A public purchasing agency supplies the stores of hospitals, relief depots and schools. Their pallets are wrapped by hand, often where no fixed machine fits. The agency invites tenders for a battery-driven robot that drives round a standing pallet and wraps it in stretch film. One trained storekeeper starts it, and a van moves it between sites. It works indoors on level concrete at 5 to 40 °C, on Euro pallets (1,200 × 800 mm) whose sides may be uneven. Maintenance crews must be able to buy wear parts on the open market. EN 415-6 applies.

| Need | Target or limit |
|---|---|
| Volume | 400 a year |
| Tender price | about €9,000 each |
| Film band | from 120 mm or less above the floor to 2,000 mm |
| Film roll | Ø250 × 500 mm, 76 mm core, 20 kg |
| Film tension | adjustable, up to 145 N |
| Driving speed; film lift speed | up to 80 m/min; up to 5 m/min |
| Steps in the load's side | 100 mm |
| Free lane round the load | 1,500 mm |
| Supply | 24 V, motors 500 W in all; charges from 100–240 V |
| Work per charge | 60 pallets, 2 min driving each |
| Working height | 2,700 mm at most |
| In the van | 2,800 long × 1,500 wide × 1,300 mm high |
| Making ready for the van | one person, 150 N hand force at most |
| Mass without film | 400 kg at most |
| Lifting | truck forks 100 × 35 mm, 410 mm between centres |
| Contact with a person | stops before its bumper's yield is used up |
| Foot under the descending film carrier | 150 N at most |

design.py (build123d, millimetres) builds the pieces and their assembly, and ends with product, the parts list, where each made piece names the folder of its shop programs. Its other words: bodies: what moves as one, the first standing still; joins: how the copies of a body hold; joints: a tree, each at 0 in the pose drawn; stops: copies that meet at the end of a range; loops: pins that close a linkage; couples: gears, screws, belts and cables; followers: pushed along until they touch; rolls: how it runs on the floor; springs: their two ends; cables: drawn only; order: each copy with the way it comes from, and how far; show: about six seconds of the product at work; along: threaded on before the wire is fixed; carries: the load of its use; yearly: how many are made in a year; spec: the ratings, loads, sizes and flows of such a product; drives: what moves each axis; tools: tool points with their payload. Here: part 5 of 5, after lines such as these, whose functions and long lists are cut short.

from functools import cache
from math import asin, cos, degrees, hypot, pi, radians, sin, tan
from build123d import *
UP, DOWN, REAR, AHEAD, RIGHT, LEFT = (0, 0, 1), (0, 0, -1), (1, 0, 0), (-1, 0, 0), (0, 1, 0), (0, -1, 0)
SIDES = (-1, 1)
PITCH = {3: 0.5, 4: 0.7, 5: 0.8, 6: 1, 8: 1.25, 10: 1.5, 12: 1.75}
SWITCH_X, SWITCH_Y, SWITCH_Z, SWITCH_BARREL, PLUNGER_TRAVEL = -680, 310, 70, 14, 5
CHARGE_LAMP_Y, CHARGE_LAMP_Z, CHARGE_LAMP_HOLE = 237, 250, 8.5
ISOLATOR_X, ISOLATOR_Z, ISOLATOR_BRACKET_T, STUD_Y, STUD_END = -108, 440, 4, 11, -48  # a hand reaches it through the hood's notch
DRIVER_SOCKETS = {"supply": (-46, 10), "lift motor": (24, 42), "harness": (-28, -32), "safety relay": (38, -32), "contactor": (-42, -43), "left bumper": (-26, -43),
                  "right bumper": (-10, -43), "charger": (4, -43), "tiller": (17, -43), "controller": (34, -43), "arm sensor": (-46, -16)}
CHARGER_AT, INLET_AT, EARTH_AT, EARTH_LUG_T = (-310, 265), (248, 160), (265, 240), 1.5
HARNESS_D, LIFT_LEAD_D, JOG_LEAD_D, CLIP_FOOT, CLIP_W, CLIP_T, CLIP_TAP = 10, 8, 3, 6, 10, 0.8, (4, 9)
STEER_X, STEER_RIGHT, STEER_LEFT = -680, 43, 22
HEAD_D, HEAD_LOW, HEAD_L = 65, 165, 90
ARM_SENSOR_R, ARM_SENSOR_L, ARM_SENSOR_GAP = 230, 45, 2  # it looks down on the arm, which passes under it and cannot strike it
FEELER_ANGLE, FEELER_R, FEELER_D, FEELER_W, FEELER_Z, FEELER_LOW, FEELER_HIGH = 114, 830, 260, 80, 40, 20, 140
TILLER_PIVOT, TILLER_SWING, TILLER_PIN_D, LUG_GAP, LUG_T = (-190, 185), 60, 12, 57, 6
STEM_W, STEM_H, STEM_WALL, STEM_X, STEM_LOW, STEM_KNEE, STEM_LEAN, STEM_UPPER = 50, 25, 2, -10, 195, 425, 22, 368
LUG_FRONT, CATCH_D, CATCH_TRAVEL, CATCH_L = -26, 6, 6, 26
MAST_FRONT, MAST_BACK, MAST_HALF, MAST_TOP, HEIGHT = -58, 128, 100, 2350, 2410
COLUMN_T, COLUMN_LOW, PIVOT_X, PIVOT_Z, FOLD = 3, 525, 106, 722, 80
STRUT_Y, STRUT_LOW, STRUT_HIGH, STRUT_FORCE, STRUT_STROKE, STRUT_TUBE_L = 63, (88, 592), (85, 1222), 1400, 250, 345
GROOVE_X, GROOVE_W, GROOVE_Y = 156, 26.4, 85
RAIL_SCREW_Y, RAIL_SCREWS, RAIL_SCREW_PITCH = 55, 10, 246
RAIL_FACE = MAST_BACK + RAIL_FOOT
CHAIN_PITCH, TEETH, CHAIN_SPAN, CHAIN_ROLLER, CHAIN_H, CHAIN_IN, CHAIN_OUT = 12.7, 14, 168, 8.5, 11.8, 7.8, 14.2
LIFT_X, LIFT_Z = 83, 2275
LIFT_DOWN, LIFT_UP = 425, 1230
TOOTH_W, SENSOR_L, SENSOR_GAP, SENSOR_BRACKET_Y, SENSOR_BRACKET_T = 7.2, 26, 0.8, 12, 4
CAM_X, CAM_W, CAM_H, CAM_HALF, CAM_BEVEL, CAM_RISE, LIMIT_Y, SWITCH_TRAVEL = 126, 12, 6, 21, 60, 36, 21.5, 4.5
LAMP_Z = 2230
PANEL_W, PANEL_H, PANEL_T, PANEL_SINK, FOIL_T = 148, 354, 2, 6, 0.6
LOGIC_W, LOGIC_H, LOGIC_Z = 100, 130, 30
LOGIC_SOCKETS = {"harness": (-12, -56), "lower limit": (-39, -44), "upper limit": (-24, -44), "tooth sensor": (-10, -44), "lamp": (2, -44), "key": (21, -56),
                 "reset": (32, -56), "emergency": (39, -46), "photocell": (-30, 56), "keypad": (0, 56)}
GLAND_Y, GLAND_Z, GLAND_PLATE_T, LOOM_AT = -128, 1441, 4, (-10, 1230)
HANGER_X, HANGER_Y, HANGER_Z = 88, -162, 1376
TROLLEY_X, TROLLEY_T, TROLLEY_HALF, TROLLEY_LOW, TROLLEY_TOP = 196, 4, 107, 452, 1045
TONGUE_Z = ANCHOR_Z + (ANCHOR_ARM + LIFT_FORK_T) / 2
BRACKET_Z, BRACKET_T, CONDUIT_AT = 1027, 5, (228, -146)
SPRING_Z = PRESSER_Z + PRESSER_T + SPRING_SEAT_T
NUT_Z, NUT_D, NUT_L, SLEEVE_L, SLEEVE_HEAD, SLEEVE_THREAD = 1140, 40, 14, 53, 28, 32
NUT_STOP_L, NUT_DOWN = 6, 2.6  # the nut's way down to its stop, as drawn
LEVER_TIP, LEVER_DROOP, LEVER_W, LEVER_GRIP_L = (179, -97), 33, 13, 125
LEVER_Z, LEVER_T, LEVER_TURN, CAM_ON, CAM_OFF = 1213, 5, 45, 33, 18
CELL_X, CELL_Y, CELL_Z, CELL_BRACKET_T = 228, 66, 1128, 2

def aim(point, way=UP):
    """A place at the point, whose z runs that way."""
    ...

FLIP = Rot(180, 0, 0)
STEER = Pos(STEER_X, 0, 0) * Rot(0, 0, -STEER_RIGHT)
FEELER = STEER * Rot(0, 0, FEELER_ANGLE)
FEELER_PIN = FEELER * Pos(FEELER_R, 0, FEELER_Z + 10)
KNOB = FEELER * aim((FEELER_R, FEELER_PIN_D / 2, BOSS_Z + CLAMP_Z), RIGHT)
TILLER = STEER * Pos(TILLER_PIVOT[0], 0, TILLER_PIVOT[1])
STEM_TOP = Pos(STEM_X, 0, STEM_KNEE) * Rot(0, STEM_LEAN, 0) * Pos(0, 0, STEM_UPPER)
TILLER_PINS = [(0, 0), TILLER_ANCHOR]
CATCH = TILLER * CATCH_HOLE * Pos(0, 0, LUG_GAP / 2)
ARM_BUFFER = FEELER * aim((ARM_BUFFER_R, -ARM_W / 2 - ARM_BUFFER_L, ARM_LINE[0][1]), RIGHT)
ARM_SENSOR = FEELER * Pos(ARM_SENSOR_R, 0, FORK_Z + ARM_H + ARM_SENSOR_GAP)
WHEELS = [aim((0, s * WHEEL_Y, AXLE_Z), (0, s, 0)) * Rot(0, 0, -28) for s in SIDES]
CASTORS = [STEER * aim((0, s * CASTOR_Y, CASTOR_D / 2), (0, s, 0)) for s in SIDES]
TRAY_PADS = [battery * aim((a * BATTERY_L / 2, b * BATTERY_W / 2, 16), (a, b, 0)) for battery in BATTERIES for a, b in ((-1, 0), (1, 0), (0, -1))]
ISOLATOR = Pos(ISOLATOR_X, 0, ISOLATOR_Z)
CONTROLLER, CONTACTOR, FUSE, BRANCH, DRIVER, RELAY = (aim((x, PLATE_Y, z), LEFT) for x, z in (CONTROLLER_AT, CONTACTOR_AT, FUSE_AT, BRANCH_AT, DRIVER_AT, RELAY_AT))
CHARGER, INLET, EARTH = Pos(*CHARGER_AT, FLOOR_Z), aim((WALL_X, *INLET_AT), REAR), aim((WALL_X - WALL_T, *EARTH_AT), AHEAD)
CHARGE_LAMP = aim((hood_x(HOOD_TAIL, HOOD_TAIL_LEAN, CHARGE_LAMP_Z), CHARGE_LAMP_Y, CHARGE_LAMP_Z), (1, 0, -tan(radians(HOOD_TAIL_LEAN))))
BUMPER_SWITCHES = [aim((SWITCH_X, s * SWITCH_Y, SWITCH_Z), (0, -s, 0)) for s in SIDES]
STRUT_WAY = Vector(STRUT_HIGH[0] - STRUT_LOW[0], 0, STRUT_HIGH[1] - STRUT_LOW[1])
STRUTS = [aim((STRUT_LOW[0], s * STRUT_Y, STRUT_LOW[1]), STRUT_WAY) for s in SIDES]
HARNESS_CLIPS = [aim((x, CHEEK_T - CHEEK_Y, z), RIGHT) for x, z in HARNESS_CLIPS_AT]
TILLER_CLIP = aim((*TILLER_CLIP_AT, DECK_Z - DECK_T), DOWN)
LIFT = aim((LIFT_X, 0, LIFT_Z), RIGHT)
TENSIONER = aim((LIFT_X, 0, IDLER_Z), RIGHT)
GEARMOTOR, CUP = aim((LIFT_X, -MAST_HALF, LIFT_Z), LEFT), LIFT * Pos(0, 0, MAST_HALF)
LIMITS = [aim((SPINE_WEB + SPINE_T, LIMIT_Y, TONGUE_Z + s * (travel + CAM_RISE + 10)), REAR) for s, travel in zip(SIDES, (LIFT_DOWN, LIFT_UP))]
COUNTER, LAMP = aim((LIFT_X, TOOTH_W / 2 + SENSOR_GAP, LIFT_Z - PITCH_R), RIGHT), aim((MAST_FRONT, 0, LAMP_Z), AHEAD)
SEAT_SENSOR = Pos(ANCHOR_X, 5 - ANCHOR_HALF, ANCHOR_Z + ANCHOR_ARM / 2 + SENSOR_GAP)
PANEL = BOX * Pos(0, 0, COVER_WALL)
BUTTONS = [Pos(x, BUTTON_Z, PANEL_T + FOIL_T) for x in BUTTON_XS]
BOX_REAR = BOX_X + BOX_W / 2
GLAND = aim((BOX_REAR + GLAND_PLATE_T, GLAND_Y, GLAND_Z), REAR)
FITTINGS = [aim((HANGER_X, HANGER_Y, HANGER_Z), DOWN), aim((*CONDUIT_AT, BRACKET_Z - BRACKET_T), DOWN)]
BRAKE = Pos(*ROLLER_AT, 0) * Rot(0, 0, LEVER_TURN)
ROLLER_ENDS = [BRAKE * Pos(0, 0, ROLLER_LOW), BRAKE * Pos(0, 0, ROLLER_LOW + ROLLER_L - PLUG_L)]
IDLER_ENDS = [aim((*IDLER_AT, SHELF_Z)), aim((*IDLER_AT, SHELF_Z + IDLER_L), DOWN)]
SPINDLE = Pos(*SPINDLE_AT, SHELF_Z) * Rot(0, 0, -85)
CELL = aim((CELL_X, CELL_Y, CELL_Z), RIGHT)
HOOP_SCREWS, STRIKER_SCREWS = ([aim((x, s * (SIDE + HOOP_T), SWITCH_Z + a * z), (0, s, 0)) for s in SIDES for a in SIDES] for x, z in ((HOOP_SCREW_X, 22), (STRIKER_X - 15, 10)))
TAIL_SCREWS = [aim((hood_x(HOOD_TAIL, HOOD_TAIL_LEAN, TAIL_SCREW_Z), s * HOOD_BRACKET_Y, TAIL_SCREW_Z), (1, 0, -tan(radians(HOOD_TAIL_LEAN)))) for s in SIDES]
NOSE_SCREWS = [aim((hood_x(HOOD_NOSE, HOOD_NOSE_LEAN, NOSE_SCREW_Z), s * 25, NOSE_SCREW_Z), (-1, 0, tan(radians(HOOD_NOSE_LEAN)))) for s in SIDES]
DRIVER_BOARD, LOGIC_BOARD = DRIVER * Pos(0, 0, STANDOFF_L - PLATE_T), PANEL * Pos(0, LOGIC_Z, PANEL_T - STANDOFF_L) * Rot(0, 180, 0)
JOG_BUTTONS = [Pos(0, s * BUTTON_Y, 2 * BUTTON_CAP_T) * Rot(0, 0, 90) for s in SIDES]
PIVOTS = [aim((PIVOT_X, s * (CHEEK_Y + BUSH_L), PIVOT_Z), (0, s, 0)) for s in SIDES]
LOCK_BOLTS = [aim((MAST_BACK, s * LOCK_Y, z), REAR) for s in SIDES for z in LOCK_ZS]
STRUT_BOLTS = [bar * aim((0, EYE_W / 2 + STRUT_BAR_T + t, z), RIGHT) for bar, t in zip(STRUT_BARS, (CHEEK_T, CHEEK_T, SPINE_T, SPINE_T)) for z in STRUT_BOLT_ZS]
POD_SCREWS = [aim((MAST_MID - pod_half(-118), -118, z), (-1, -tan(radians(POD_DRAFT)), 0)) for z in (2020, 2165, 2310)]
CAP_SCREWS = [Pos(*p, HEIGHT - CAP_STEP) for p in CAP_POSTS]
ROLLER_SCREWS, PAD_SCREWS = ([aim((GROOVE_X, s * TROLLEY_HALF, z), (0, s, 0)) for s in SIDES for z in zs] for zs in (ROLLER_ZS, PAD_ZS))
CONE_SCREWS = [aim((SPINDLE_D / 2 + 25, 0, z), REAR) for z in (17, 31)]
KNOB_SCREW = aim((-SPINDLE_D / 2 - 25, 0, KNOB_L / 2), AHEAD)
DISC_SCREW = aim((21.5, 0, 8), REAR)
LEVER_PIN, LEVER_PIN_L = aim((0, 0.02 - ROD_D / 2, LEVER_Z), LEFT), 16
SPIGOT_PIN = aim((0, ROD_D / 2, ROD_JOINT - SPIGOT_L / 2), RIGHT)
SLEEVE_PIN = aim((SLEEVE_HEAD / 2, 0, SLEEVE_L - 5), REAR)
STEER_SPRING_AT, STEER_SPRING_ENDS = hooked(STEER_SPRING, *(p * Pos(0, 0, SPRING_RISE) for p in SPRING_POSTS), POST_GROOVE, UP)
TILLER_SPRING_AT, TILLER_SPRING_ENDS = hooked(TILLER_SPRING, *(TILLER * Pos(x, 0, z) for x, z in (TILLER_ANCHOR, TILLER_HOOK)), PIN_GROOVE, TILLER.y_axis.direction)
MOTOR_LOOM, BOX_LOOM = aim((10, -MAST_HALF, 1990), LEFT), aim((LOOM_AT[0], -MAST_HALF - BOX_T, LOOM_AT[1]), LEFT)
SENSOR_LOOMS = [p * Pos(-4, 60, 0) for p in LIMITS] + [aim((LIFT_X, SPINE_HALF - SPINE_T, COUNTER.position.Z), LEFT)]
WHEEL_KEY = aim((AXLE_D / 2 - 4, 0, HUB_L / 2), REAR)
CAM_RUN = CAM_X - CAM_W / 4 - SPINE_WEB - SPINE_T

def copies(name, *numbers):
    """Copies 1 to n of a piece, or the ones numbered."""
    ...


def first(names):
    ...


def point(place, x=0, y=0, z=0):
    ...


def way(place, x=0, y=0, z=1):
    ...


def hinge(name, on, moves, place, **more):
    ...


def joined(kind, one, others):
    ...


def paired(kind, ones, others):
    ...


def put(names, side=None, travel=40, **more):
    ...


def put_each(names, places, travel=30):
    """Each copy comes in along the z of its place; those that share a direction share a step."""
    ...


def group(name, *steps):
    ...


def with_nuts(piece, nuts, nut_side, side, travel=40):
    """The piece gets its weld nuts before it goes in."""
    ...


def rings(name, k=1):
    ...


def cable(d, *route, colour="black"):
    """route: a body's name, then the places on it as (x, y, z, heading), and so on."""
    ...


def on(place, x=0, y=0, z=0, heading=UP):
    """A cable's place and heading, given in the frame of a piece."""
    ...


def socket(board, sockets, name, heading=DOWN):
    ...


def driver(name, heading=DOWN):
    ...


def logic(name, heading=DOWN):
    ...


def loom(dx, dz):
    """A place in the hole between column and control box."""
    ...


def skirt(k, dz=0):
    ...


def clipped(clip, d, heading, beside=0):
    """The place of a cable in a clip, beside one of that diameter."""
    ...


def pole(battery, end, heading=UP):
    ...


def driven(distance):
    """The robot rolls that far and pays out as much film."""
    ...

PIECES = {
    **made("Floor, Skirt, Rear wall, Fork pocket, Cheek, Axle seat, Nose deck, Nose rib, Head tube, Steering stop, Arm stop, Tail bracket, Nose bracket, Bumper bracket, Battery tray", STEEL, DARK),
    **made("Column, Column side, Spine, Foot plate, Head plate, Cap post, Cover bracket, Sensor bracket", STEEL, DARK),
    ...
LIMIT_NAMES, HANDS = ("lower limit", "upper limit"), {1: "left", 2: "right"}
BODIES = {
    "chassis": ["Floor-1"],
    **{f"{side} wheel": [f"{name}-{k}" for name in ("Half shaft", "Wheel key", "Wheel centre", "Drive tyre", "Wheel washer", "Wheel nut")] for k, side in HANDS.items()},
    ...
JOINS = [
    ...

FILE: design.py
    *joined("glue", "Roller core-1", first("Roller plug, Roller neck, Roller rubber")),
    *joined("glue", "Battery tray-1", copies("Tray pad", 6)),
    *joined("glue", "Idler tube-1", copies("Idler plug", 2)),
    *paired("glue", first("Keypad, Brake lining, Nut stop"), first("Panel, Pressure plate, Brake sleeve")),
]

UNLOCKED = {f"mast lock {k}": 3600 for k in range(1, 5)}
MM_A_DEGREE = TEETH * CHAIN_PITCH / 360
JOINTS = [
    *[hinge(f"{side} wheel", "chassis", f"{side} wheel", aim(p.position, LEFT)) for side, p in zip(HANDS.values(), WHEELS)],
    *[hinge(f"{side} bumper switch", "chassis", f"{side} bumper switch", p * FLIP, type="slide", range=[0, PLUNGER_TRAVEL]) for side, p in zip(HANDS.values(), BUMPER_SWITCHES)],
    hinge("steering", "chassis", "steering fork", STEER * Pos(0, 0, HEAD_LOW), range=[0, STEER_RIGHT + STEER_LEFT]),
    *[hinge(f"{side} front wheel", "steering fork", f"{side} front wheel", aim(p.position, way(CASTORS[0]))) for side, p in zip(HANDS.values(), CASTORS)],
    hinge("feeler clamp", "steering fork", "clamp knob", KNOB, type="screw", pitch=PITCH[8], range=[0, 360]),
    hinge("feeler height", "steering fork", "feeler pin", FEELER_PIN, type="slide", range=[FEELER_LOW - FEELER_Z, FEELER_HIGH - FEELER_Z],
          after={"feeler clamp": 360}, holds_by=first("Clamp knob, Feeler pin")),
    hinge("feeler wheel", "feeler pin", "feeler wheel", FEELER_PIN),
    hinge("tiller", "steering fork", "tiller", TILLER * aim((0, 0, 0), LEFT), range=[0, TILLER_SWING]),
    hinge("tiller catch", "steering fork", "catch pin", CATCH * FLIP, type="slide", range=[0, CATCH_TRAVEL], after={"tiller": TILLER_SWING}, holds_by=first("Tiller catch, Catch pin")),
    *[hinge(name, "chassis", f"lock bolt {k}", p, type="screw", pitch=PITCH[10], range=[0, turns], comes_out=True) for k, ((name, turns), p) in enumerate(zip(UNLOCKED.items(), LOCK_BOLTS), 1)],
    hinge("mast fold", "chassis", "mast", aim((PIVOT_X, 0, PIVOT_Z), LEFT), range=[0, FOLD], after={**UNLOCKED, "tiller": TILLER_SWING, "tiller catch": CATCH_TRAVEL},
          holds_by=first("Gas spring rod, Gas spring tube")),
    *[hinge(f"{side} gas spring eye", "chassis", f"{side} gas spring rod", aim(p.position, LEFT)) for side, p in zip(HANDS.values(), STRUTS)],
    *[hinge(f"{side} gas spring", f"{side} gas spring rod", f"{side} gas spring tube", p, type="slide", range=[-STRUT_STROKE, 0]) for side, p in zip(HANDS.values(), STRUTS)],
    hinge("lift", "mast", "carriage", Pos(GROOVE_X, 0, TONGUE_Z), type="slide", range=[-LIFT_DOWN, LIFT_UP]),
    hinge("lift shaft", "mast", "lift shaft", LIFT * FLIP),
    hinge("idler sprocket", "mast", "idler sprocket", TENSIONER * FLIP),
    *[hinge(name, "mast", name, p * aim((0, 0, CAM_RUN), REAR), type="slide", range=[0, SWITCH_TRAVEL]) for name, p in zip(LIMIT_NAMES, LIMITS)],
    *[hinge(f"guide roller {k}", "carriage", f"guide roller {k}", p) for k, p in enumerate(ROLLER_SCREWS, 1)],
    hinge("brake roller", "carriage", "brake roller", ROLLER_ENDS[0]),
    hinge("idler", "carriage", "idler", IDLER_ENDS[0]),
    hinge("roll spindle", "carriage", "roll spindle", SPINDLE),
    # The lever's cam is greased; a hand throws it from one flat to the other
    hinge("brake lever", "carriage", "brake lever", BRAKE * aim((0, 0, LEVER_Z), LEFT), range=[0, 90], holds_by=first("Cam washer, Brake lever")),
    hinge("brake sleeve", "carriage", "brake sleeve", BRAKE * Pos(0, 0, NUT_Z), type="slide", range=[-2.5, CAM_ON - CAM_OFF]),
    hinge("film tension", "brake sleeve", "brake nut", BRAKE * Pos(0, 0, NUT_Z), type="screw", pitch=1.5, range=[-360 * NUT_DOWN / 1.5, 1440]),
]

ORDER = [
    put("Floor-1"),
    put(copies("Fork pocket", 2), DOWN), put("Rear wall-1", UP, 300), put(copies("Cheek", 2), UP), put(copies("Axle seat", 2), UP), put("Battery tray-1", UP),
    put("Skirt-1", AHEAD, 400), put("Nose deck-1", AHEAD), put(copies("Nose rib", 2), UP, 80), put("Head tube-1", UP, 80), put(first("Steering stop, Arm stop"), DOWN),
    *with_nuts("Nose bracket-1", copies("Hood nut", 3, 4), way(NOSE_SCREWS[0] * FLIP), UP),
    *[step for k, p in enumerate(TAIL_SCREWS, 1) for step in with_nuts(f"Tail bracket-{k}", [f"Hood nut-{k}"], way(p * FLIP), UP)],
    put(copies("Bumper bracket", 2), AHEAD), put(copies("Skirt grommet", 3), AHEAD), put("Arm buffer-1", way(ARM_BUFFER)),
    put(copies("Harness clip", 2), RIGHT), put(copies("Clip screw", 2), RIGHT), put("Tiller clip-1", DOWN), put("Clip screw-3", DOWN),
    put("Arm sensor-1", DOWN), put("Arm sensor nut-1", DOWN),

    put(["Transaxle-1"] + copies("Half shaft", 2), UP, 700), put(copies("Transaxle screw", 4), UP),
    *put_each(copies("Wheel key", 2), [p * WHEEL_KEY for p in WHEELS], 10),
    *[put([f"Wheel centre-{k}", f"Drive tyre-{k}"], way(p), 90) for k, p in enumerate(WHEELS, 1)],
    *put_each(copies("Wheel washer", 2), WHEELS), *put_each(copies("Wheel nut", 2), WHEELS),

    put(rings("Steering bearing"), DOWN), put("Bearing spacer-1", UP, 90), put(rings("Steering bearing", 2), UP),
    group("fork", put("Steering post-1"), put("Front axle-1", way(CASTORS[0]), 130), put("Steering plate-1", UP, 130), put(copies("Tiller lug", 2), UP),
          put("Spring post-1", UP), put("Post screw-1", DOWN),
          group("feeler", put("Arm root-1"), put(copies("Arm spacer", 2), UP),
                put("Arm riser-1", way(FEELER, 1, 0, 0)), put("Arm tip-1", way(FEELER, 1, 0, 0)), put("Feeler boss-1", UP),
                put("Tube plug-1", way(FEELER, 1, 0, 0)), put("Feeler pin-1", DOWN, 120), put("Clamp knob-1", way(KNOB)),
                put(first("Feeler rim, Feeler tyre, Feeler sleeve"), DOWN, 100), put("Pin washer-1", DOWN), put("Pin screw-1", DOWN), put("Pin washer-2", UP), put("Pin screw-2", UP)),
          put("@feeler", way(FEELER, 1, 0, 0), 400), put(copies("Arm screw", 2), UP, 45),
          *[put([f"Front wheel-{k}", f"Front wheel sleeve-{k}"], way(p), 60) for k, p in enumerate(CASTORS, 1)],
          *put_each(copies("Axle washer", 2), CASTORS), *put_each(copies("Axle bolt", 2), CASTORS)),
    put("@fork", DOWN, 260, turn={"at": point(STEER), "axis": UP, "angle": STEER_RIGHT}), put("Axle washer-3", UP), put("Axle bolt-3", UP),
    put("Spring post-2", DOWN), put("Deck screw-1", UP), put("Steering spring-1", way(STEER_SPRING_AT, *AHEAD), 150),

    group("power plate", put("Driver plate-1"), put(copies("Standoff", 4) + copies("Plate nut", 10), RIGHT),
          put(first("Traction controller, Contactor, Fuse holder, Branch fuse, Safety relay, Driver board"), LEFT),
          put(copies("Unit screw", 10) + copies("Board screw", 4), LEFT)),
    put("@power plate", UP, 300), put("Charger-1", UP, 200), put(copies("Floor screw", 6), UP),
    put("Mains inlet-1", REAR), put(copies("Inlet screw", 2), REAR), put("Earth lug-1", AHEAD), put("Earth screw-1", AHEAD),
    *put_each(copies("Tray pad", 6), [p * FLIP for p in TRAY_PADS]), put("Battery rod-1", UP), put(copies("Battery", 2), UP, 300),
    group("strap", put("Battery strap-1"), put("Isolator bracket-1", REAR), put("Isolator-1", UP, 60), put(copies("Isolator screw", 2), UP)),
    put("@strap", UP), put("Battery nut-1", UP), put(copies("Pole boot", 4), UP),
    *[put([f"Bumper switch-{k}", f"Bumper plunger-{k}"], way(p * FLIP)) for k, p in enumerate(BUMPER_SWITCHES, 1)], *put_each(copies("Switch nut", 2), BUMPER_SWITCHES),

    group("mast", put("Spine-1"), put(copies("Rail nut", 2 * RAIL_SCREWS), AHEAD), put("Foot plate-1", DOWN), put("Sensor bracket-1", REAR, 100),
          *with_nuts("Column-1", copies("Column nut", 8), RIGHT, LEFT, 160), *with_nuts("Column side-1", copies("Cup nut", 3), LEFT, RIGHT, 80),
          put("Head plate-1", UP), put(copies("Cap post", 2), UP), *with_nuts("Cover bracket-1", copies("Cover nut", 3), way(POD_SCREWS[0] * FLIP), LEFT),
          *[step for (k, side), s in zip(HANDS.items(), SIDES) for step in (
              group(f"{side} strut", put([f"Gas spring rod-{k}", f"Gas spring tube-{k}"]), put(f"Strut pin-{k}", (0, -s, 0)), put(f"Strut pin-{k + 2}", (0, s, 0)),
                    put(f"Strut bar-{k}", (0, s, 0)), put(f"Strut bar-{k + 2}", (0, -s, 0))),
              put(f"@{side} strut", path=[[0, 0, -1000], [-200, 0, 0]]), put(copies("Strut bolt", 2 * k + 3, 2 * k + 4), path=[[0, -30 * s, 0], [80, 0, 0]]))],
          put("Spine grommet-3", path=[[0, -10, 0], [80, 0, 0]]), *[put(name, path=[[0, -24, 0], [80, 0, 0]]) for name in first("Tooth sensor, Sensor nut")],
          put(first("Limit switch, Switch roller"), REAR, 100), put(copies("Limit screw", 2), REAR, 100),
          put(first("Idler sprocket, Idler sprocket ring"), REAR, 100), put("Tension axle-1", LEFT, 110), put("Circlip-1", REAR, 60),
          put(copies("Spine grommet", 2), REAR, 100), put("Motor grommet-1", LEFT),
          put(copies("Tension nut", 2), REAR, 70), put(copies("Tension screw", 2), UP, 75),
          put(copies("Rail", 2), REAR), put(copies("Rail screw", 2 * RAIL_SCREWS - 2), REAR, 70), put("Buffer-1", UP),
          group("trolley", put("Trolley-1"), put(["Tongue-1"] + copies("Trolley nut", 4) + copies("Stop lug", 2), AHEAD), put("Lift fork-1", AHEAD),
                put(copies("Switch cam", 2), RIGHT), put(copies("Cam screw", 4), LEFT), put("Seat sensor-1", UP), put("Sensor nut-2", UP),
                put(copies("Roller pin", 4), AHEAD), *put_each(copies("Trolley screw", 4) + copies("Pad screw", 4), ROLLER_SCREWS + PAD_SCREWS),
                *put_each(copies("Slide pad", 4), [p * FLIP for p in PAD_SCREWS], 15), *put_each(copies("Pad nut", 4), PAD_SCREWS),
                *[put(rings("Guide roller", k), way(p * FLIP), 15) for k, p in enumerate(ROLLER_SCREWS, 1)]),
          put("@trolley", UP, 1950),
          group("shaft", put("Lift shaft-1"), put(copies("Lift key", 2), REAR)),
          put("Drive sprocket-1", REAR, 150), put("@shaft", LEFT, 220), put("Hub set screw-1", REAR, 110),
          # A sleeve presses on the inner ring, through the column's hole, while the shaft's motor end stands on the anvil
          put(rings("Lift bearing"), RIGHT), put("Bearing cup-1", RIGHT), put(copies("Cup screw", 3), RIGHT),
          put(first("Gearmotor, Gearmotor output"), LEFT, 90), put(copies("Gearmotor screw", 4), LEFT), put("Shaft washer-1", LEFT), put("Shaft screw-1", LEFT),
          group("chain", put("Chain anchor-1"), put("Chain-1", in_place="threaded")), put("@chain", in_place="threaded"),
          put(["Limit switch-2", "Switch roller-2"], REAR, 150), put(copies("Limit screw", 3, 4), REAR, 150),
          group("top stop", put("Top stop-1"), put("Buffer lug-1", REAR), put("Buffer-2", DOWN), put("Chain keeper-1", AHEAD), put(copies("Keeper screw", 3), REAR)),
          put(copies("Centre strip", 2), path=[[4, 0, 0], [0, 0, 1000], [80, 0, 0]]), put(copies("Centre strip", 3, 4), REAR, 70), put(copies("Strip screw", 12), REAR, 30),
          put("@top stop", REAR, 80), put(copies("Top stop screw", 2), REAR, 70), put("Warning lamp-1", AHEAD),
          put("Motor cover-1", LEFT, 200), put("Mast cap-1", UP, 80), *put_each(copies("Cover screw", 5), POD_SCREWS + CAP_SCREWS)),
    put("@mast", REAR, 300),
    *put_each(copies("Pivot bush", 2), PIVOTS), *put_each(copies("Pivot washer", 2), PIVOTS), *put_each(copies("Pivot bolt", 2), PIVOTS), put(copies("Lock bolt", 4), REAR),
    *put_each(copies("Strut bolt", 4), STRUT_BOLTS),
    group("hood", put("Hood-1"), put("Charge lamp-1", way(CHARGE_LAMP)), put("Lamp nut-1", way(CHARGE_LAMP * FLIP))),
    put("@hood", path=[[0, 0, 300], [-400, 0, 0]]), *put_each(copies("Cover washer", 5, 6, 7, 8), TAIL_SCREWS + NOSE_SCREWS), *put_each(copies("Hood screw", 4), TAIL_SCREWS + NOSE_SCREWS),

    group("box", put("Control box-1"), *[put(copies("Clinch nut", k, k + 1, k + 2), path=[[0, 10, 0], [-30 * s, 0, 0], [0, -40, 0]]) for k, s in zip((1, 4), SIDES)],
          put(first("Gland plate, Conduit hanger"), REAR), put(copies("Gland plate screw", 3), REAR), put(copies("Gland plate nut", 3), path=[[-60, 0, 0], [0, -100, 0]]),
          put("Gland-1", REAR), put("Conduit fitting-1", DOWN)),
    put("@box", LEFT), put(copies("Box screw", 4) + ["Box grommet-1"], LEFT, 110), put("Bezel-1", LEFT),
    group("panel", put("Panel-1"), put(copies("Standoff", 5, 6, 7, 8), LEFT), put("Keypad-1", LEFT), put("Stop label-1", LEFT),
          put(first("Emergency button, Reset button, Key switch"), LEFT, 60), put(copies("Button ring", 3), RIGHT, 60),
          put("Logic board-1", RIGHT), put(copies("Board screw", 5, 6, 7, 8), RIGHT)),
    put("@panel", LEFT, 80), put(copies("Panel screw", 6), LEFT),

    group("carriage", put("Back plate-1"), put("Shelf-1", DOWN), put("Shelf pad-1", DOWN), put("Doubler-1", REAR),
          group("rod", put("Brake rod-1"), put("Rod foot-1", DOWN), put("Brake stem-1", UP), put("Stem pin-1", way(BRAKE * SPIGOT_PIN))),
          put("@rod", UP), put(copies("Rod screw", 2), DOWN),
          group("roller", put("Roller neck-1"), put(rings("Roller bearing", 2), DOWN), put("Roller core-1", DOWN), put("Roller rubber-1", DOWN, 560),
                put("Roller plug-1", DOWN), put(rings("Roller bearing"), DOWN)),
          put("@roller", UP, 780),
          group("idler", put("Idler tube-1"), put("Idler plug-1", DOWN), put("Idler plug-2", UP), put(rings("Idler bearing"), DOWN), put(rings("Idler bearing", 2), UP),
                put("Idler shaft-1", UP, 560), put("Idler spacer-1", DOWN), put("Idler spacer-2", UP)),
          put("@idler", UP), put("Idler screw-1", DOWN),
          group("bracket", put("Top bracket-1"), put("Bearing housing-1", UP), put(copies("Housing screw", 3), DOWN), put(rings("Neck bearing"), UP), put("Conduit fitting-2", DOWN),
                put("Cell bracket-1", UP), put(copies("Cell foot screw", 2), UP), put("Photocell-1", RIGHT), put(copies("Photocell screw", 2), RIGHT), put(copies("Photocell nut", 2), LEFT)),
          put("@bracket", UP, 260), put(copies("Bracket washer", 3), REAR, 15), put(copies("Bracket screw", 3), REAR, 20), put("Idler screw-2", UP),
          put("Brake disc-1", UP, 200), put("Hub set screw-2", way(BRAKE * DISC_SCREW)),
          group("presser", put("Pressure plate-1"), put("Brake lining-1", DOWN)), put("@presser", UP, 180), put("Spring seat-1", UP, 170), put("Brake spring-1", UP, 170),
          group("adjuster", put("Brake sleeve-1"), put("Brake nut-1", DOWN), put("Nut stop-1", DOWN)), put("@adjuster", UP, 120), put("Sleeve pin-1", way(BRAKE * SLEEVE_PIN)),
          put("Cam washer-1", UP, 60), put("Brake lever-1", UP, 80), put("Lever pin-1", way(BRAKE * LEVER_PIN)), put("Lever nut-1", way(BRAKE * LEVER_PIN * FLIP)),
          put("Lever grip-1", way(BRAKE * Rot(0, LEVER_DROOP, 0), 1, 0, 0), 130),
          put("Spindle pin-1", UP), put("Spindle screw-1", DOWN), put("Thrust washer-1", UP, 400),
          group("spindle", put("Spindle tube-1"), put("Roll cone-1", DOWN, 60), put("Roll knob-1", UP, 80),
                *put_each(copies("Cone set screw", 3), [SPINDLE * p for p in CONE_SCREWS + [KNOB_SCREW]], 40)),
          put("@spindle", UP, 400), put("Pin washer-3", UP), put("Pin screw-3", UP)),
    put("@carriage", REAR), put(copies("Carriage washer", 4), REAR, 20), put(copies("Carriage bolt", 4), REAR, 25),

    group("tiller", put("Tiller socket-1"), put("Hook pin-1", way(CASTORS[0]), 70), put("Lower stem-1", UP, 90), put("Upper stem-1", UP),
          *put_each(copies("Grip loop", 2), CASTORS),
          group("buttons", put("Button cap-1"), put(copies("Jog button", 2), way(TILLER * STEM_TOP)), put(copies("Jog button nut", 2), way(TILLER * STEM_TOP * FLIP))),
          put("@buttons", way(TILLER * STEM_TOP), 50), put(copies("Button cap screw", 2), way(TILLER * STEM_TOP, 1, 0, 0)), put("Tiller pin-1", way(CASTORS[0]), 70)),
    put("@tiller", UP, 100), put("Tiller pin-2", UP, 60),
    *put_each(copies("Lug screw", 4), [p for p in CASTORS for _ in TILLER_PINS], 17), put("Tiller spring-1", way(TILLER_SPRING_AT, *REAR), 50),
    group("catch", put(first("Tiller catch, Catch pin")), put("Catch nut-1", way(CATCH * FLIP))), put("@catch", way(CATCH)),
    group("bumper", put("Bumper hoop-1"), *put_each(copies("Bumper striker", 2), BUMPER_SWITCHES), *put_each(copies("Striker screw", 4), STRIKER_SCREWS),
          *put_each(copies("Striker nut", 4), [p * FLIP for p in STRIKER_SCREWS])),
    put("@bumper", AHEAD, 150), *put_each(copies("Cover washer", 4), HOOP_SCREWS), *put_each(copies("Hoop screw", 4), HOOP_SCREWS),
    *put_each(copies("Hoop nut", 4), [p * FLIP for p in HOOP_SCREWS], 15),
]

# Supply rails
#   mains 100-240 V, 3.5 A: inlet to charger, three cores; the chassis has its own earth wire and screw, on a bare spot
#   24 V, 60 A: two batteries in series through the isolator, strip fuse, contactor, traction controller; 10 mm2
#   24 V, 20 A: branch fuse behind the strip fuse, for the charger's 12 A and for the driver board; 2.5 mm2
#   24 V, 12 A: fuse on the driver board; 2 A of it, fused again, through the 20-core harness to the logic board
#   24 V, keyed: safety relay, sensors and lamp
#   24 V, safe: the safety relay's output; coils of contactor and lift relays, the chopper's gate driver, the traction controller's enable
#   5 V, 1 A: converter on the logic board, behind the key switch; controller, keypad and beeper
# Loads and inputs
#   traction motor, 18 A, 52 A peak: traction controller, 10 mm2; its brake and pulse sensor: the same controller, five cores
#   lift motor, 6 A with a full roll, 8 A rated: two reversing relays and a chopper on the driver board, whose shunt holds it to 10 A; 2 x 1.5 mm2
#   contactor coil, 0.3 A: transistor on the driver board; lamp, 0.1 A: transistor on the logic board; charge lamp: charger
#   safety relay: two channels, each through the emergency button and both bumper switches; it stays off until the reset button is pressed
#     with the contactor's mirror contact closed; the charger's inhibit breaks its supply
#   limit switches: each breaks the coil of its lift relay, and tells the logic board
#   seat sensor: ends the descent as soon as the carriage lifts off the chain anchor
#   tooth sensor, keypad: logic board; jog buttons, arm sensor: driver board, then the harness
#   arm sensor: blocks the start while the feeler arm rests on its buffer
LIFT_SHEATH = on(DRIVER_BOARD, *DRIVER_SOCKETS["lift motor"], 24)
BESIDE_BAR = Pos(0, 0, 125) * HARNESS_CLIPS[0]
CABLES = [
    *[cable(7, "chassis", pole(k, -s), (-122, s * 110, 356, (0, -s, 0)), (-112, s * 45, 358, (0, -s, 0)), on(ISOLATOR, 0, s * STUD_Y, STUD_END)) for k, s in enumerate(SIDES)],
    cable(7, "chassis", pole(0, -1), (-420, -185, 350, LEFT), (-420, -220, 315, DOWN), on(FUSE, -25, 15, 15, LEFT), colour="red"),
    cable(7, "chassis", on(FUSE, 10, -15, 15, LEFT), on(CONTACTOR, 0, 24, 15, LEFT), colour="red"),
    cable(7, "chassis", on(CONTACTOR, 28, 0, 20, REAR), on(CONTROLLER, -56, 10, 20, REAR), colour="red"),
    cable(7, "chassis", pole(1, 1), (-400, 105, 352, (1, -2, 0)), (-335, -120, 352, LEFT), (-335, -190, 352, LEFT), (-335, -225, 315, DOWN), (-335, -225, 265, DOWN),
          on(CONTROLLER, -48, 38, 20, LEFT)),
    *[cable(7, "chassis", on(CONTROLLER, 56, 20 - k, 20, REAR), (-38 + k, -225, 260, UP), (-38 + k, -165, 322, RIGHT), (-38 + k, -55, 322, RIGHT), colour=colour)
      for k, colour in ((0, "red"), (16, "black"))],
    cable(5, "chassis", on(CONTROLLER, 56, -10, 20, REAR), (-120, -235, 165, (1, 0, 1)), (-55, -200, 230, UP), (-45, -160, 262, RIGHT), (-45, -118, 262, RIGHT), colour="grey"),
    cable(7, "chassis", on(INLET, z=-24, heading=DOWN), (0, 248, 192, AHEAD), (-70, 248, 180, (-3, 0, -1)), on(CHARGER, 105, -15, 35, AHEAD)),
    cable(4, "chassis", on(CHARGE_LAMP, 0, 4, -10, RIGHT), (133, CHARGE_LAMP_Y, 295, UP), (112, 242, 314, AHEAD), (-60, 268, 215, (-3, 0, -2)), on(CHARGER, 105, 10, 35, AHEAD), colour="grey"),
    cable(4, "chassis", on(CHARGER, -105, -20, 35, AHEAD), (-438, 245, 130, UP), (-432, 200, 310, UP), (-426, 175, 335, LEFT), pole(1, 1, DOWN)),
    cable(4, "chassis", on(CHARGER, -105, -10, 35, AHEAD), (-442, 255, 130, UP), (-442, 205, 310, UP), (-442, 175, 338, LEFT), (-440, -110, 338, LEFT),
          (-385, -190, 346, (1, -3, 0)), on(BRANCH, -10, 10, 12, LEFT), colour="red"),
    cable(3, "chassis", on(INLET, 8, 6, -24, DOWN), (84, 260, 184, UP), (102, 265, 212, (1, 0, 1)), on(EARTH, 0, 5, EARTH_LUG_T, LEFT), colour="green"),
    cable(4, "chassis", on(FUSE, 28, 15, 12, RIGHT), on(BRANCH, 5, -10, 12, RIGHT), colour="red"),
    cable(4, "chassis", on(BRANCH, 10, 0, 22), (-345, -254, 294, (3, -1, -3)), (-316, -258, 277, REAR), (-296, -240, 276, RIGHT), driver("supply"), colour="red"),
    cable(4, "chassis", on(CONTROLLER, -40, 38, 24, RIGHT), (-302, -262, 252, UP), (-296, -240, 280, RIGHT), driver("supply")),
    cable(4, "chassis", on(CONTACTOR, 18, 24, 46, RIGHT), (-330, -255, 220, REAR), driver("contactor"), colour="grey"),
    cable(5, "chassis", on(CONTROLLER, 37, 38, 24, RIGHT), (-217, -243, 208, UP), driver("controller"), colour="grey"),
    cable(7, "chassis", on(RELAY, 28, -22.5, 62, LEFT), (-208, -267, 275, DOWN), driver("safety relay"), colour="grey"),
    cable(4, "chassis", on(BUMPER_SWITCHES[0], 36, 0, -14, REAR), (-560, -325, 80, (4, 0, 1)), skirt(0), (-340, -290, 200, (1, 0, 1)), driver("left bumper"), colour="grey"),
    cable(4, "chassis", on(BUMPER_SWITCHES[1], 36, 0, -14, REAR), (-560, 325, 80, (4, 0, 1)), skirt(1), (-442, 318, 150, UP), (-455, 240, 200, LEFT), (-455, -230, 200, LEFT),
          (-400, -278, 210, REAR), (-305, -278, 224, REAR), driver("right bumper"), colour="grey"),
    cable(4, "chassis", on(CHARGER, -105, 10, 35, AHEAD), (-445, 275, 135, UP), (-455, 230, 192, LEFT), (-455, -230, 192, LEFT), (-400, -284, 200, REAR),
          (-295, -284, 216, REAR), driver("charger"), colour="grey"),
    *[cable(JOG_LEAD_D, "tiller", on(TILLER * STEM_TOP * button, z=-20, heading=DOWN), on(TILLER * STEM_TOP, 0, s * 18, 30 - STEM_UPPER, DOWN), on(TILLER, STEM_X, s * 18, STEM_KNEE - 30, DOWN),
            on(TILLER, STEM_X - 4, s * 18, STEM_LOW, DOWN), on(TILLER, STEM_X - 4, s * 18, 45, DOWN), "steering fork", on(TILLER, 45, s * 18, 5, REAR),
            on(STEER, -90, -22, 185 + 2 * s, (1, -1, 0)), "chassis", clipped(TILLER_CLIP, JOG_LEAD_D, LEFT, JOG_LEAD_D * (s > 0)), (-590, -215, 135 + 2 * s, (3, -1, 0)), skirt(2, 2 * s),
            (-435, -262, 118 + 2 * s, (1, -1, 0)), (-300, -292, 170 + 3 * s, (1, 0, 1)), driver("tiller"))
      for s, button in zip(SIDES, JOG_BUTTONS)],
    # The arm sensor's lead crosses the nose deck and the skirt's top edge, under the hood
    cable(3, "chassis", on(ARM_SENSOR, z=ARM_SENSOR_L), (-605, 190, 254, LEFT), (-605, -185, 254, LEFT), (-575, -228, 252, REAR), (-470, -232, 251, REAR),
          (-385, -242, 250, REAR), (-335, -243, 250, REAR), driver("arm sensor"), colour="grey"),
    # Harness and lift lead are clipped to the left cheek, where the column's slot passes over them, and bend beside the pivot as the mast folds
    cable(HARNESS_D, "chassis", driver("harness", UP), (-225, -285, 255, (3, 0, 1)), (-75, -185, 360, (2, 2, 1)), (8, -80, 400, (3, 1, 1)),
          clipped(HARNESS_CLIPS[0], HARNESS_D, UP), clipped(BESIDE_BAR, HARNESS_D, UP), clipped(HARNESS_CLIPS[1], HARNESS_D, UP),
          "mast", (103, -68, 810, UP), (90, -89, 900, (-1, 0, 3)), (20, -88, 1050, (-1, 0, 3)), (-10, -52, 1170, UP), loom(0, -8), logic("harness"), colour="grey"),
    *[cable(3, "chassis", socket(DRIVER_BOARD * Pos(s * 2.54, 0, 0), DRIVER_SOCKETS, "lift motor", UP), LIFT_SHEATH) for s in SIDES],

    cable(LIFT_LEAD_D, "chassis", LIFT_SHEATH, (-190, -268, 305, REAR), (-55, -215, 352, (2, 2, 1)), (18, -79, 390, (3, 1, 1)),
          clipped(HARNESS_CLIPS[0], LIFT_LEAD_D, UP, HARNESS_D), clipped(BESIDE_BAR, LIFT_LEAD_D, UP, HARNESS_D), clipped(HARNESS_CLIPS[1], LIFT_LEAD_D, UP, HARNESS_D),
          "mast", (113, -68, 810, UP), (100, -89, 903, (-1, 0, 3)), (35, -88, 1050, (-1, 0, 3)), (18, -38, 1250, UP), (10, -60, 1945, UP), on(MOTOR_LOOM), on(GEARMOTOR, -34, -242, 46, RIGHT)),
    *[cable(4, "mast", on(switch, 0, 15, 24, RIGHT), on(hole, heading=DOWN), on(hole, -10, 35 * s, -35, (0, s, 0)), (5, -30, LOOM_AT[1] - 70 * s, (0, 0, s)), loom(9 + 3 * s, 6),
            logic(name), colour="grey")
      for s, name, switch, hole in zip((1, -1), LIMIT_NAMES, LIMITS, SENSOR_LOOMS)],
    cable(4, "mast", on(COUNTER, z=SENSOR_L), on(SENSOR_LOOMS[2], z=-10, heading=DOWN), (55, 78, LIFT_Z - 45, AHEAD), (-5, 40, LIFT_Z - 130, DOWN), (-14, -45, LOOM_AT[1] + 70, DOWN), loom(-4, 10), logic("tooth sensor"), colour="grey"),
    cable(4, "mast", on(LAMP, z=-12, heading=DOWN), (-22, -5, LAMP_Z - 35, DOWN), (-22, -45, LOOM_AT[1] + 70, DOWN), loom(-11, 7), logic("lamp"), colour="grey"),
    *[cable(4, "mast", on(PANEL * button, z=-45, heading=DOWN), on(PANEL * button, 0, 28, -74, RIGHT), on(LOGIC_BOARD, LOGIC_SOCKETS[name][0], -84, 48, RIGHT), logic(name), colour="blue")
      for name, button in zip(("emergency", "reset", "key"), BUTTONS)],
    cable(1, "mast", on(PANEL, 0, LOGIC_Z + 78.5, PANEL_T, DOWN), on(LOGIC_BOARD, 0, 78.5, 14), on(LOGIC_BOARD, 0, 67, 26, LEFT), logic("keypad"), colour="white"),
    cable(5, "mast", logic("photocell", UP), (15, -140, 1412, UP), on(GLAND, z=-12), on(GLAND, z=25), (BOX_REAR + 48, GLAND_Y - 18, GLAND_Z - 8, (0, -3, -2)),
          on(FITTINGS[0], z=-20), on(FITTINGS[0], z=12)),
    cable(16, "mast", on(FITTINGS[0], z=12), (HANGER_X - 6, -158, 900, DOWN), (90, -154, 620, (1, 0, -8)), "carriage", (152, -150, 558, REAR), (216, -147, 620, (1, 0, 8)),
          on(FITTINGS[1], z=12, heading=DOWN)),
    cable(4, "carriage", on(FITTINGS[1], 2, 0, 12, DOWN), on(FITTINGS[1], 2, 0, -10, DOWN), (CELL_X - 6, -128, BRACKET_Z + 19, RIGHT), (CELL_X - 14, -60, BRACKET_Z + 3, RIGHT),
          (CELL_X - 16, 45, BRACKET_Z + 3, RIGHT), (CELL_X - 10, CELL_Y + 9, BRACKET_Z + 35, (1, 0, 3)), on(CELL, 0, 29, 9, LEFT)),
    cable(4, "carriage", on(FITTINGS[1], -2, 0, 12, DOWN), on(FITTINGS[1], -2, 0, -10, DOWN), (CELL_X - 12, -128, BRACKET_Z + 19, RIGHT), (TROLLEY_X + 4, -30, TROLLEY_TOP + 4, (-1, 2, 0)),
          (TROLLEY_X - 16, 0, TROLLEY_TOP - 30, DOWN), (RAIL_FACE + 14, 0, TONGUE_Z + 90, (-1, 0, -1)), (RAIL_FACE - 4, -1, TONGUE_Z + 76, (-3, -1, -2)), on(SEAT_SENSOR, 4, 0, 62, (-1, -1, -3)),
          on(SEAT_SENSOR, z=SENSOR_L, heading=DOWN)),
]

product = {
    "name": "Mobile pallet stretch wrapping robot",
    "yearly": 400,
    "pieces": PIECES,
    "bodies": BODIES,
    "joins": JOINS,
    "joints": JOINTS,
    "stops": [
        {"joint": "steering", "at": 0, "between": ["Arm root-1", "Arm buffer-1"]},
        {"joint": "steering", "at": STEER_RIGHT + STEER_LEFT, "between": ["Steering plate-1", "Steering stop-1"]},
        {"joint": "tiller", "at": 0, "between": ["Tiller socket-1", "Tiller pin-2"]},
        {"joint": "tiller", "at": TILLER_SWING, "between": ["Tiller socket-1", "Tiller pin-2"]},
        {"joint": "feeler height", "at": FEELER_LOW - FEELER_Z, "between": ["Pin washer-2", "Feeler boss-1"]},
        {"joint": "feeler height", "at": FEELER_HIGH - FEELER_Z, "between": first("Feeler sleeve, Arm tip")},
        {"joint": "mast fold", "at": 0, "between": first("Spine, Rear wall")},
        {"joint": "mast fold", "at": FOLD, "between": first("Column, Cheek")},
        {"joint": "lift", "at": -LIFT_DOWN, "between": ["Stop lug-1", "Buffer-1"]},
        {"joint": "lift", "at": LIFT_UP, "between": ["Stop lug-2", "Buffer-2"]},
        {"joint": "film tension", "at": -360 * NUT_DOWN / 1.5, "between": first("Brake nut, Nut stop")},
    ],
    "loops": [{"between": [f"{side} gas spring tube", "mast"], "at": point(p, z=STRUT_WAY.length), "axis": LEFT} for side, p in zip(HANDS.values(), STRUTS)],
    "couples": [
        {"follows": "lift shaft", "drive": "lift", "ratio": 1 / MM_A_DEGREE, "between": first("Drive sprocket, Chain anchor"), "belt": "Chain-1"},
        {"follows": "idler sprocket", "drive": "lift shaft", "between": first("Idler sprocket, Drive sprocket"), "belt": "Chain-1"},
    ],
    "followers": [{"joint": "brake sleeve", "between": first("Cam washer, Brake lever"), "toward": 1},
                  *[{"joint": name, "between": [f"Switch roller-{k}", f"Switch cam-{k}"], "toward": -1} for k, name in enumerate(LIMIT_NAMES, 1)]],
    "springs": [
        {"copy": "Steering spring-1", "from": ["steering fork", STEER_SPRING_ENDS[0]], "to": ["chassis", STEER_SPRING_ENDS[1]]},
        {"copy": "Tiller spring-1", "from": ["steering fork", TILLER_SPRING_ENDS[0]], "to": ["tiller", TILLER_SPRING_ENDS[1]]},
        {"copy": "Brake spring-1", "from": ["carriage", point(BRAKE, z=SPRING_Z)], "to": ["brake nut", point(BRAKE, z=NUT_Z)]},
    ],
    "drives": [
        *[{"joint": f"{side} wheel", "by": ["Transaxle-1", f"Half shaft-{k}"], "rated": 17.5, "peak": 50, "speed": 510, "brake": True} for k, side in HANDS.items()],
        {"joint": "lift", "by": first("Gearmotor, Gearmotor output"), "rated": 650, "peak": 830, "speed": 83},
    ],
    "tools": [{"on": "Roll cone-1", "at": point(SPINDLE, z=265), "payload_kg": 20}],
    "rolls": {"along": AHEAD, "wheels": [["left wheel", "Drive tyre-1"], ["right wheel", "Drive tyre-2"]]},
    "carries": [{"on": ["Roll cone-1"], "newtons": 200}],
    "cables": CABLES,
    "order": ORDER,
    "show": [
        {"move": {"brake lever": 90, "lift": -LIFT_DOWN}, "seconds": 1},
        {"move": {"brake lever": 0, "steering": STEER_RIGHT}, "seconds": 0.8},
        {"move": {**driven(900), "lift": LIFT_UP}, "seconds": 2.6},
        {"move": {**driven(1500), "lift": 0}, "seconds": 1.8},
        {"move": {"steering": 0, "tiller": 45}, "seconds": 0.8},
    ],
    "spec": {"size": [1482, 1255, HEIGHT], "grams": 316000, "volts": 24, "watts": 500,
             "loads": [{"on": "Roller core-1", "newtons": 145, "way": RIGHT}]},
}
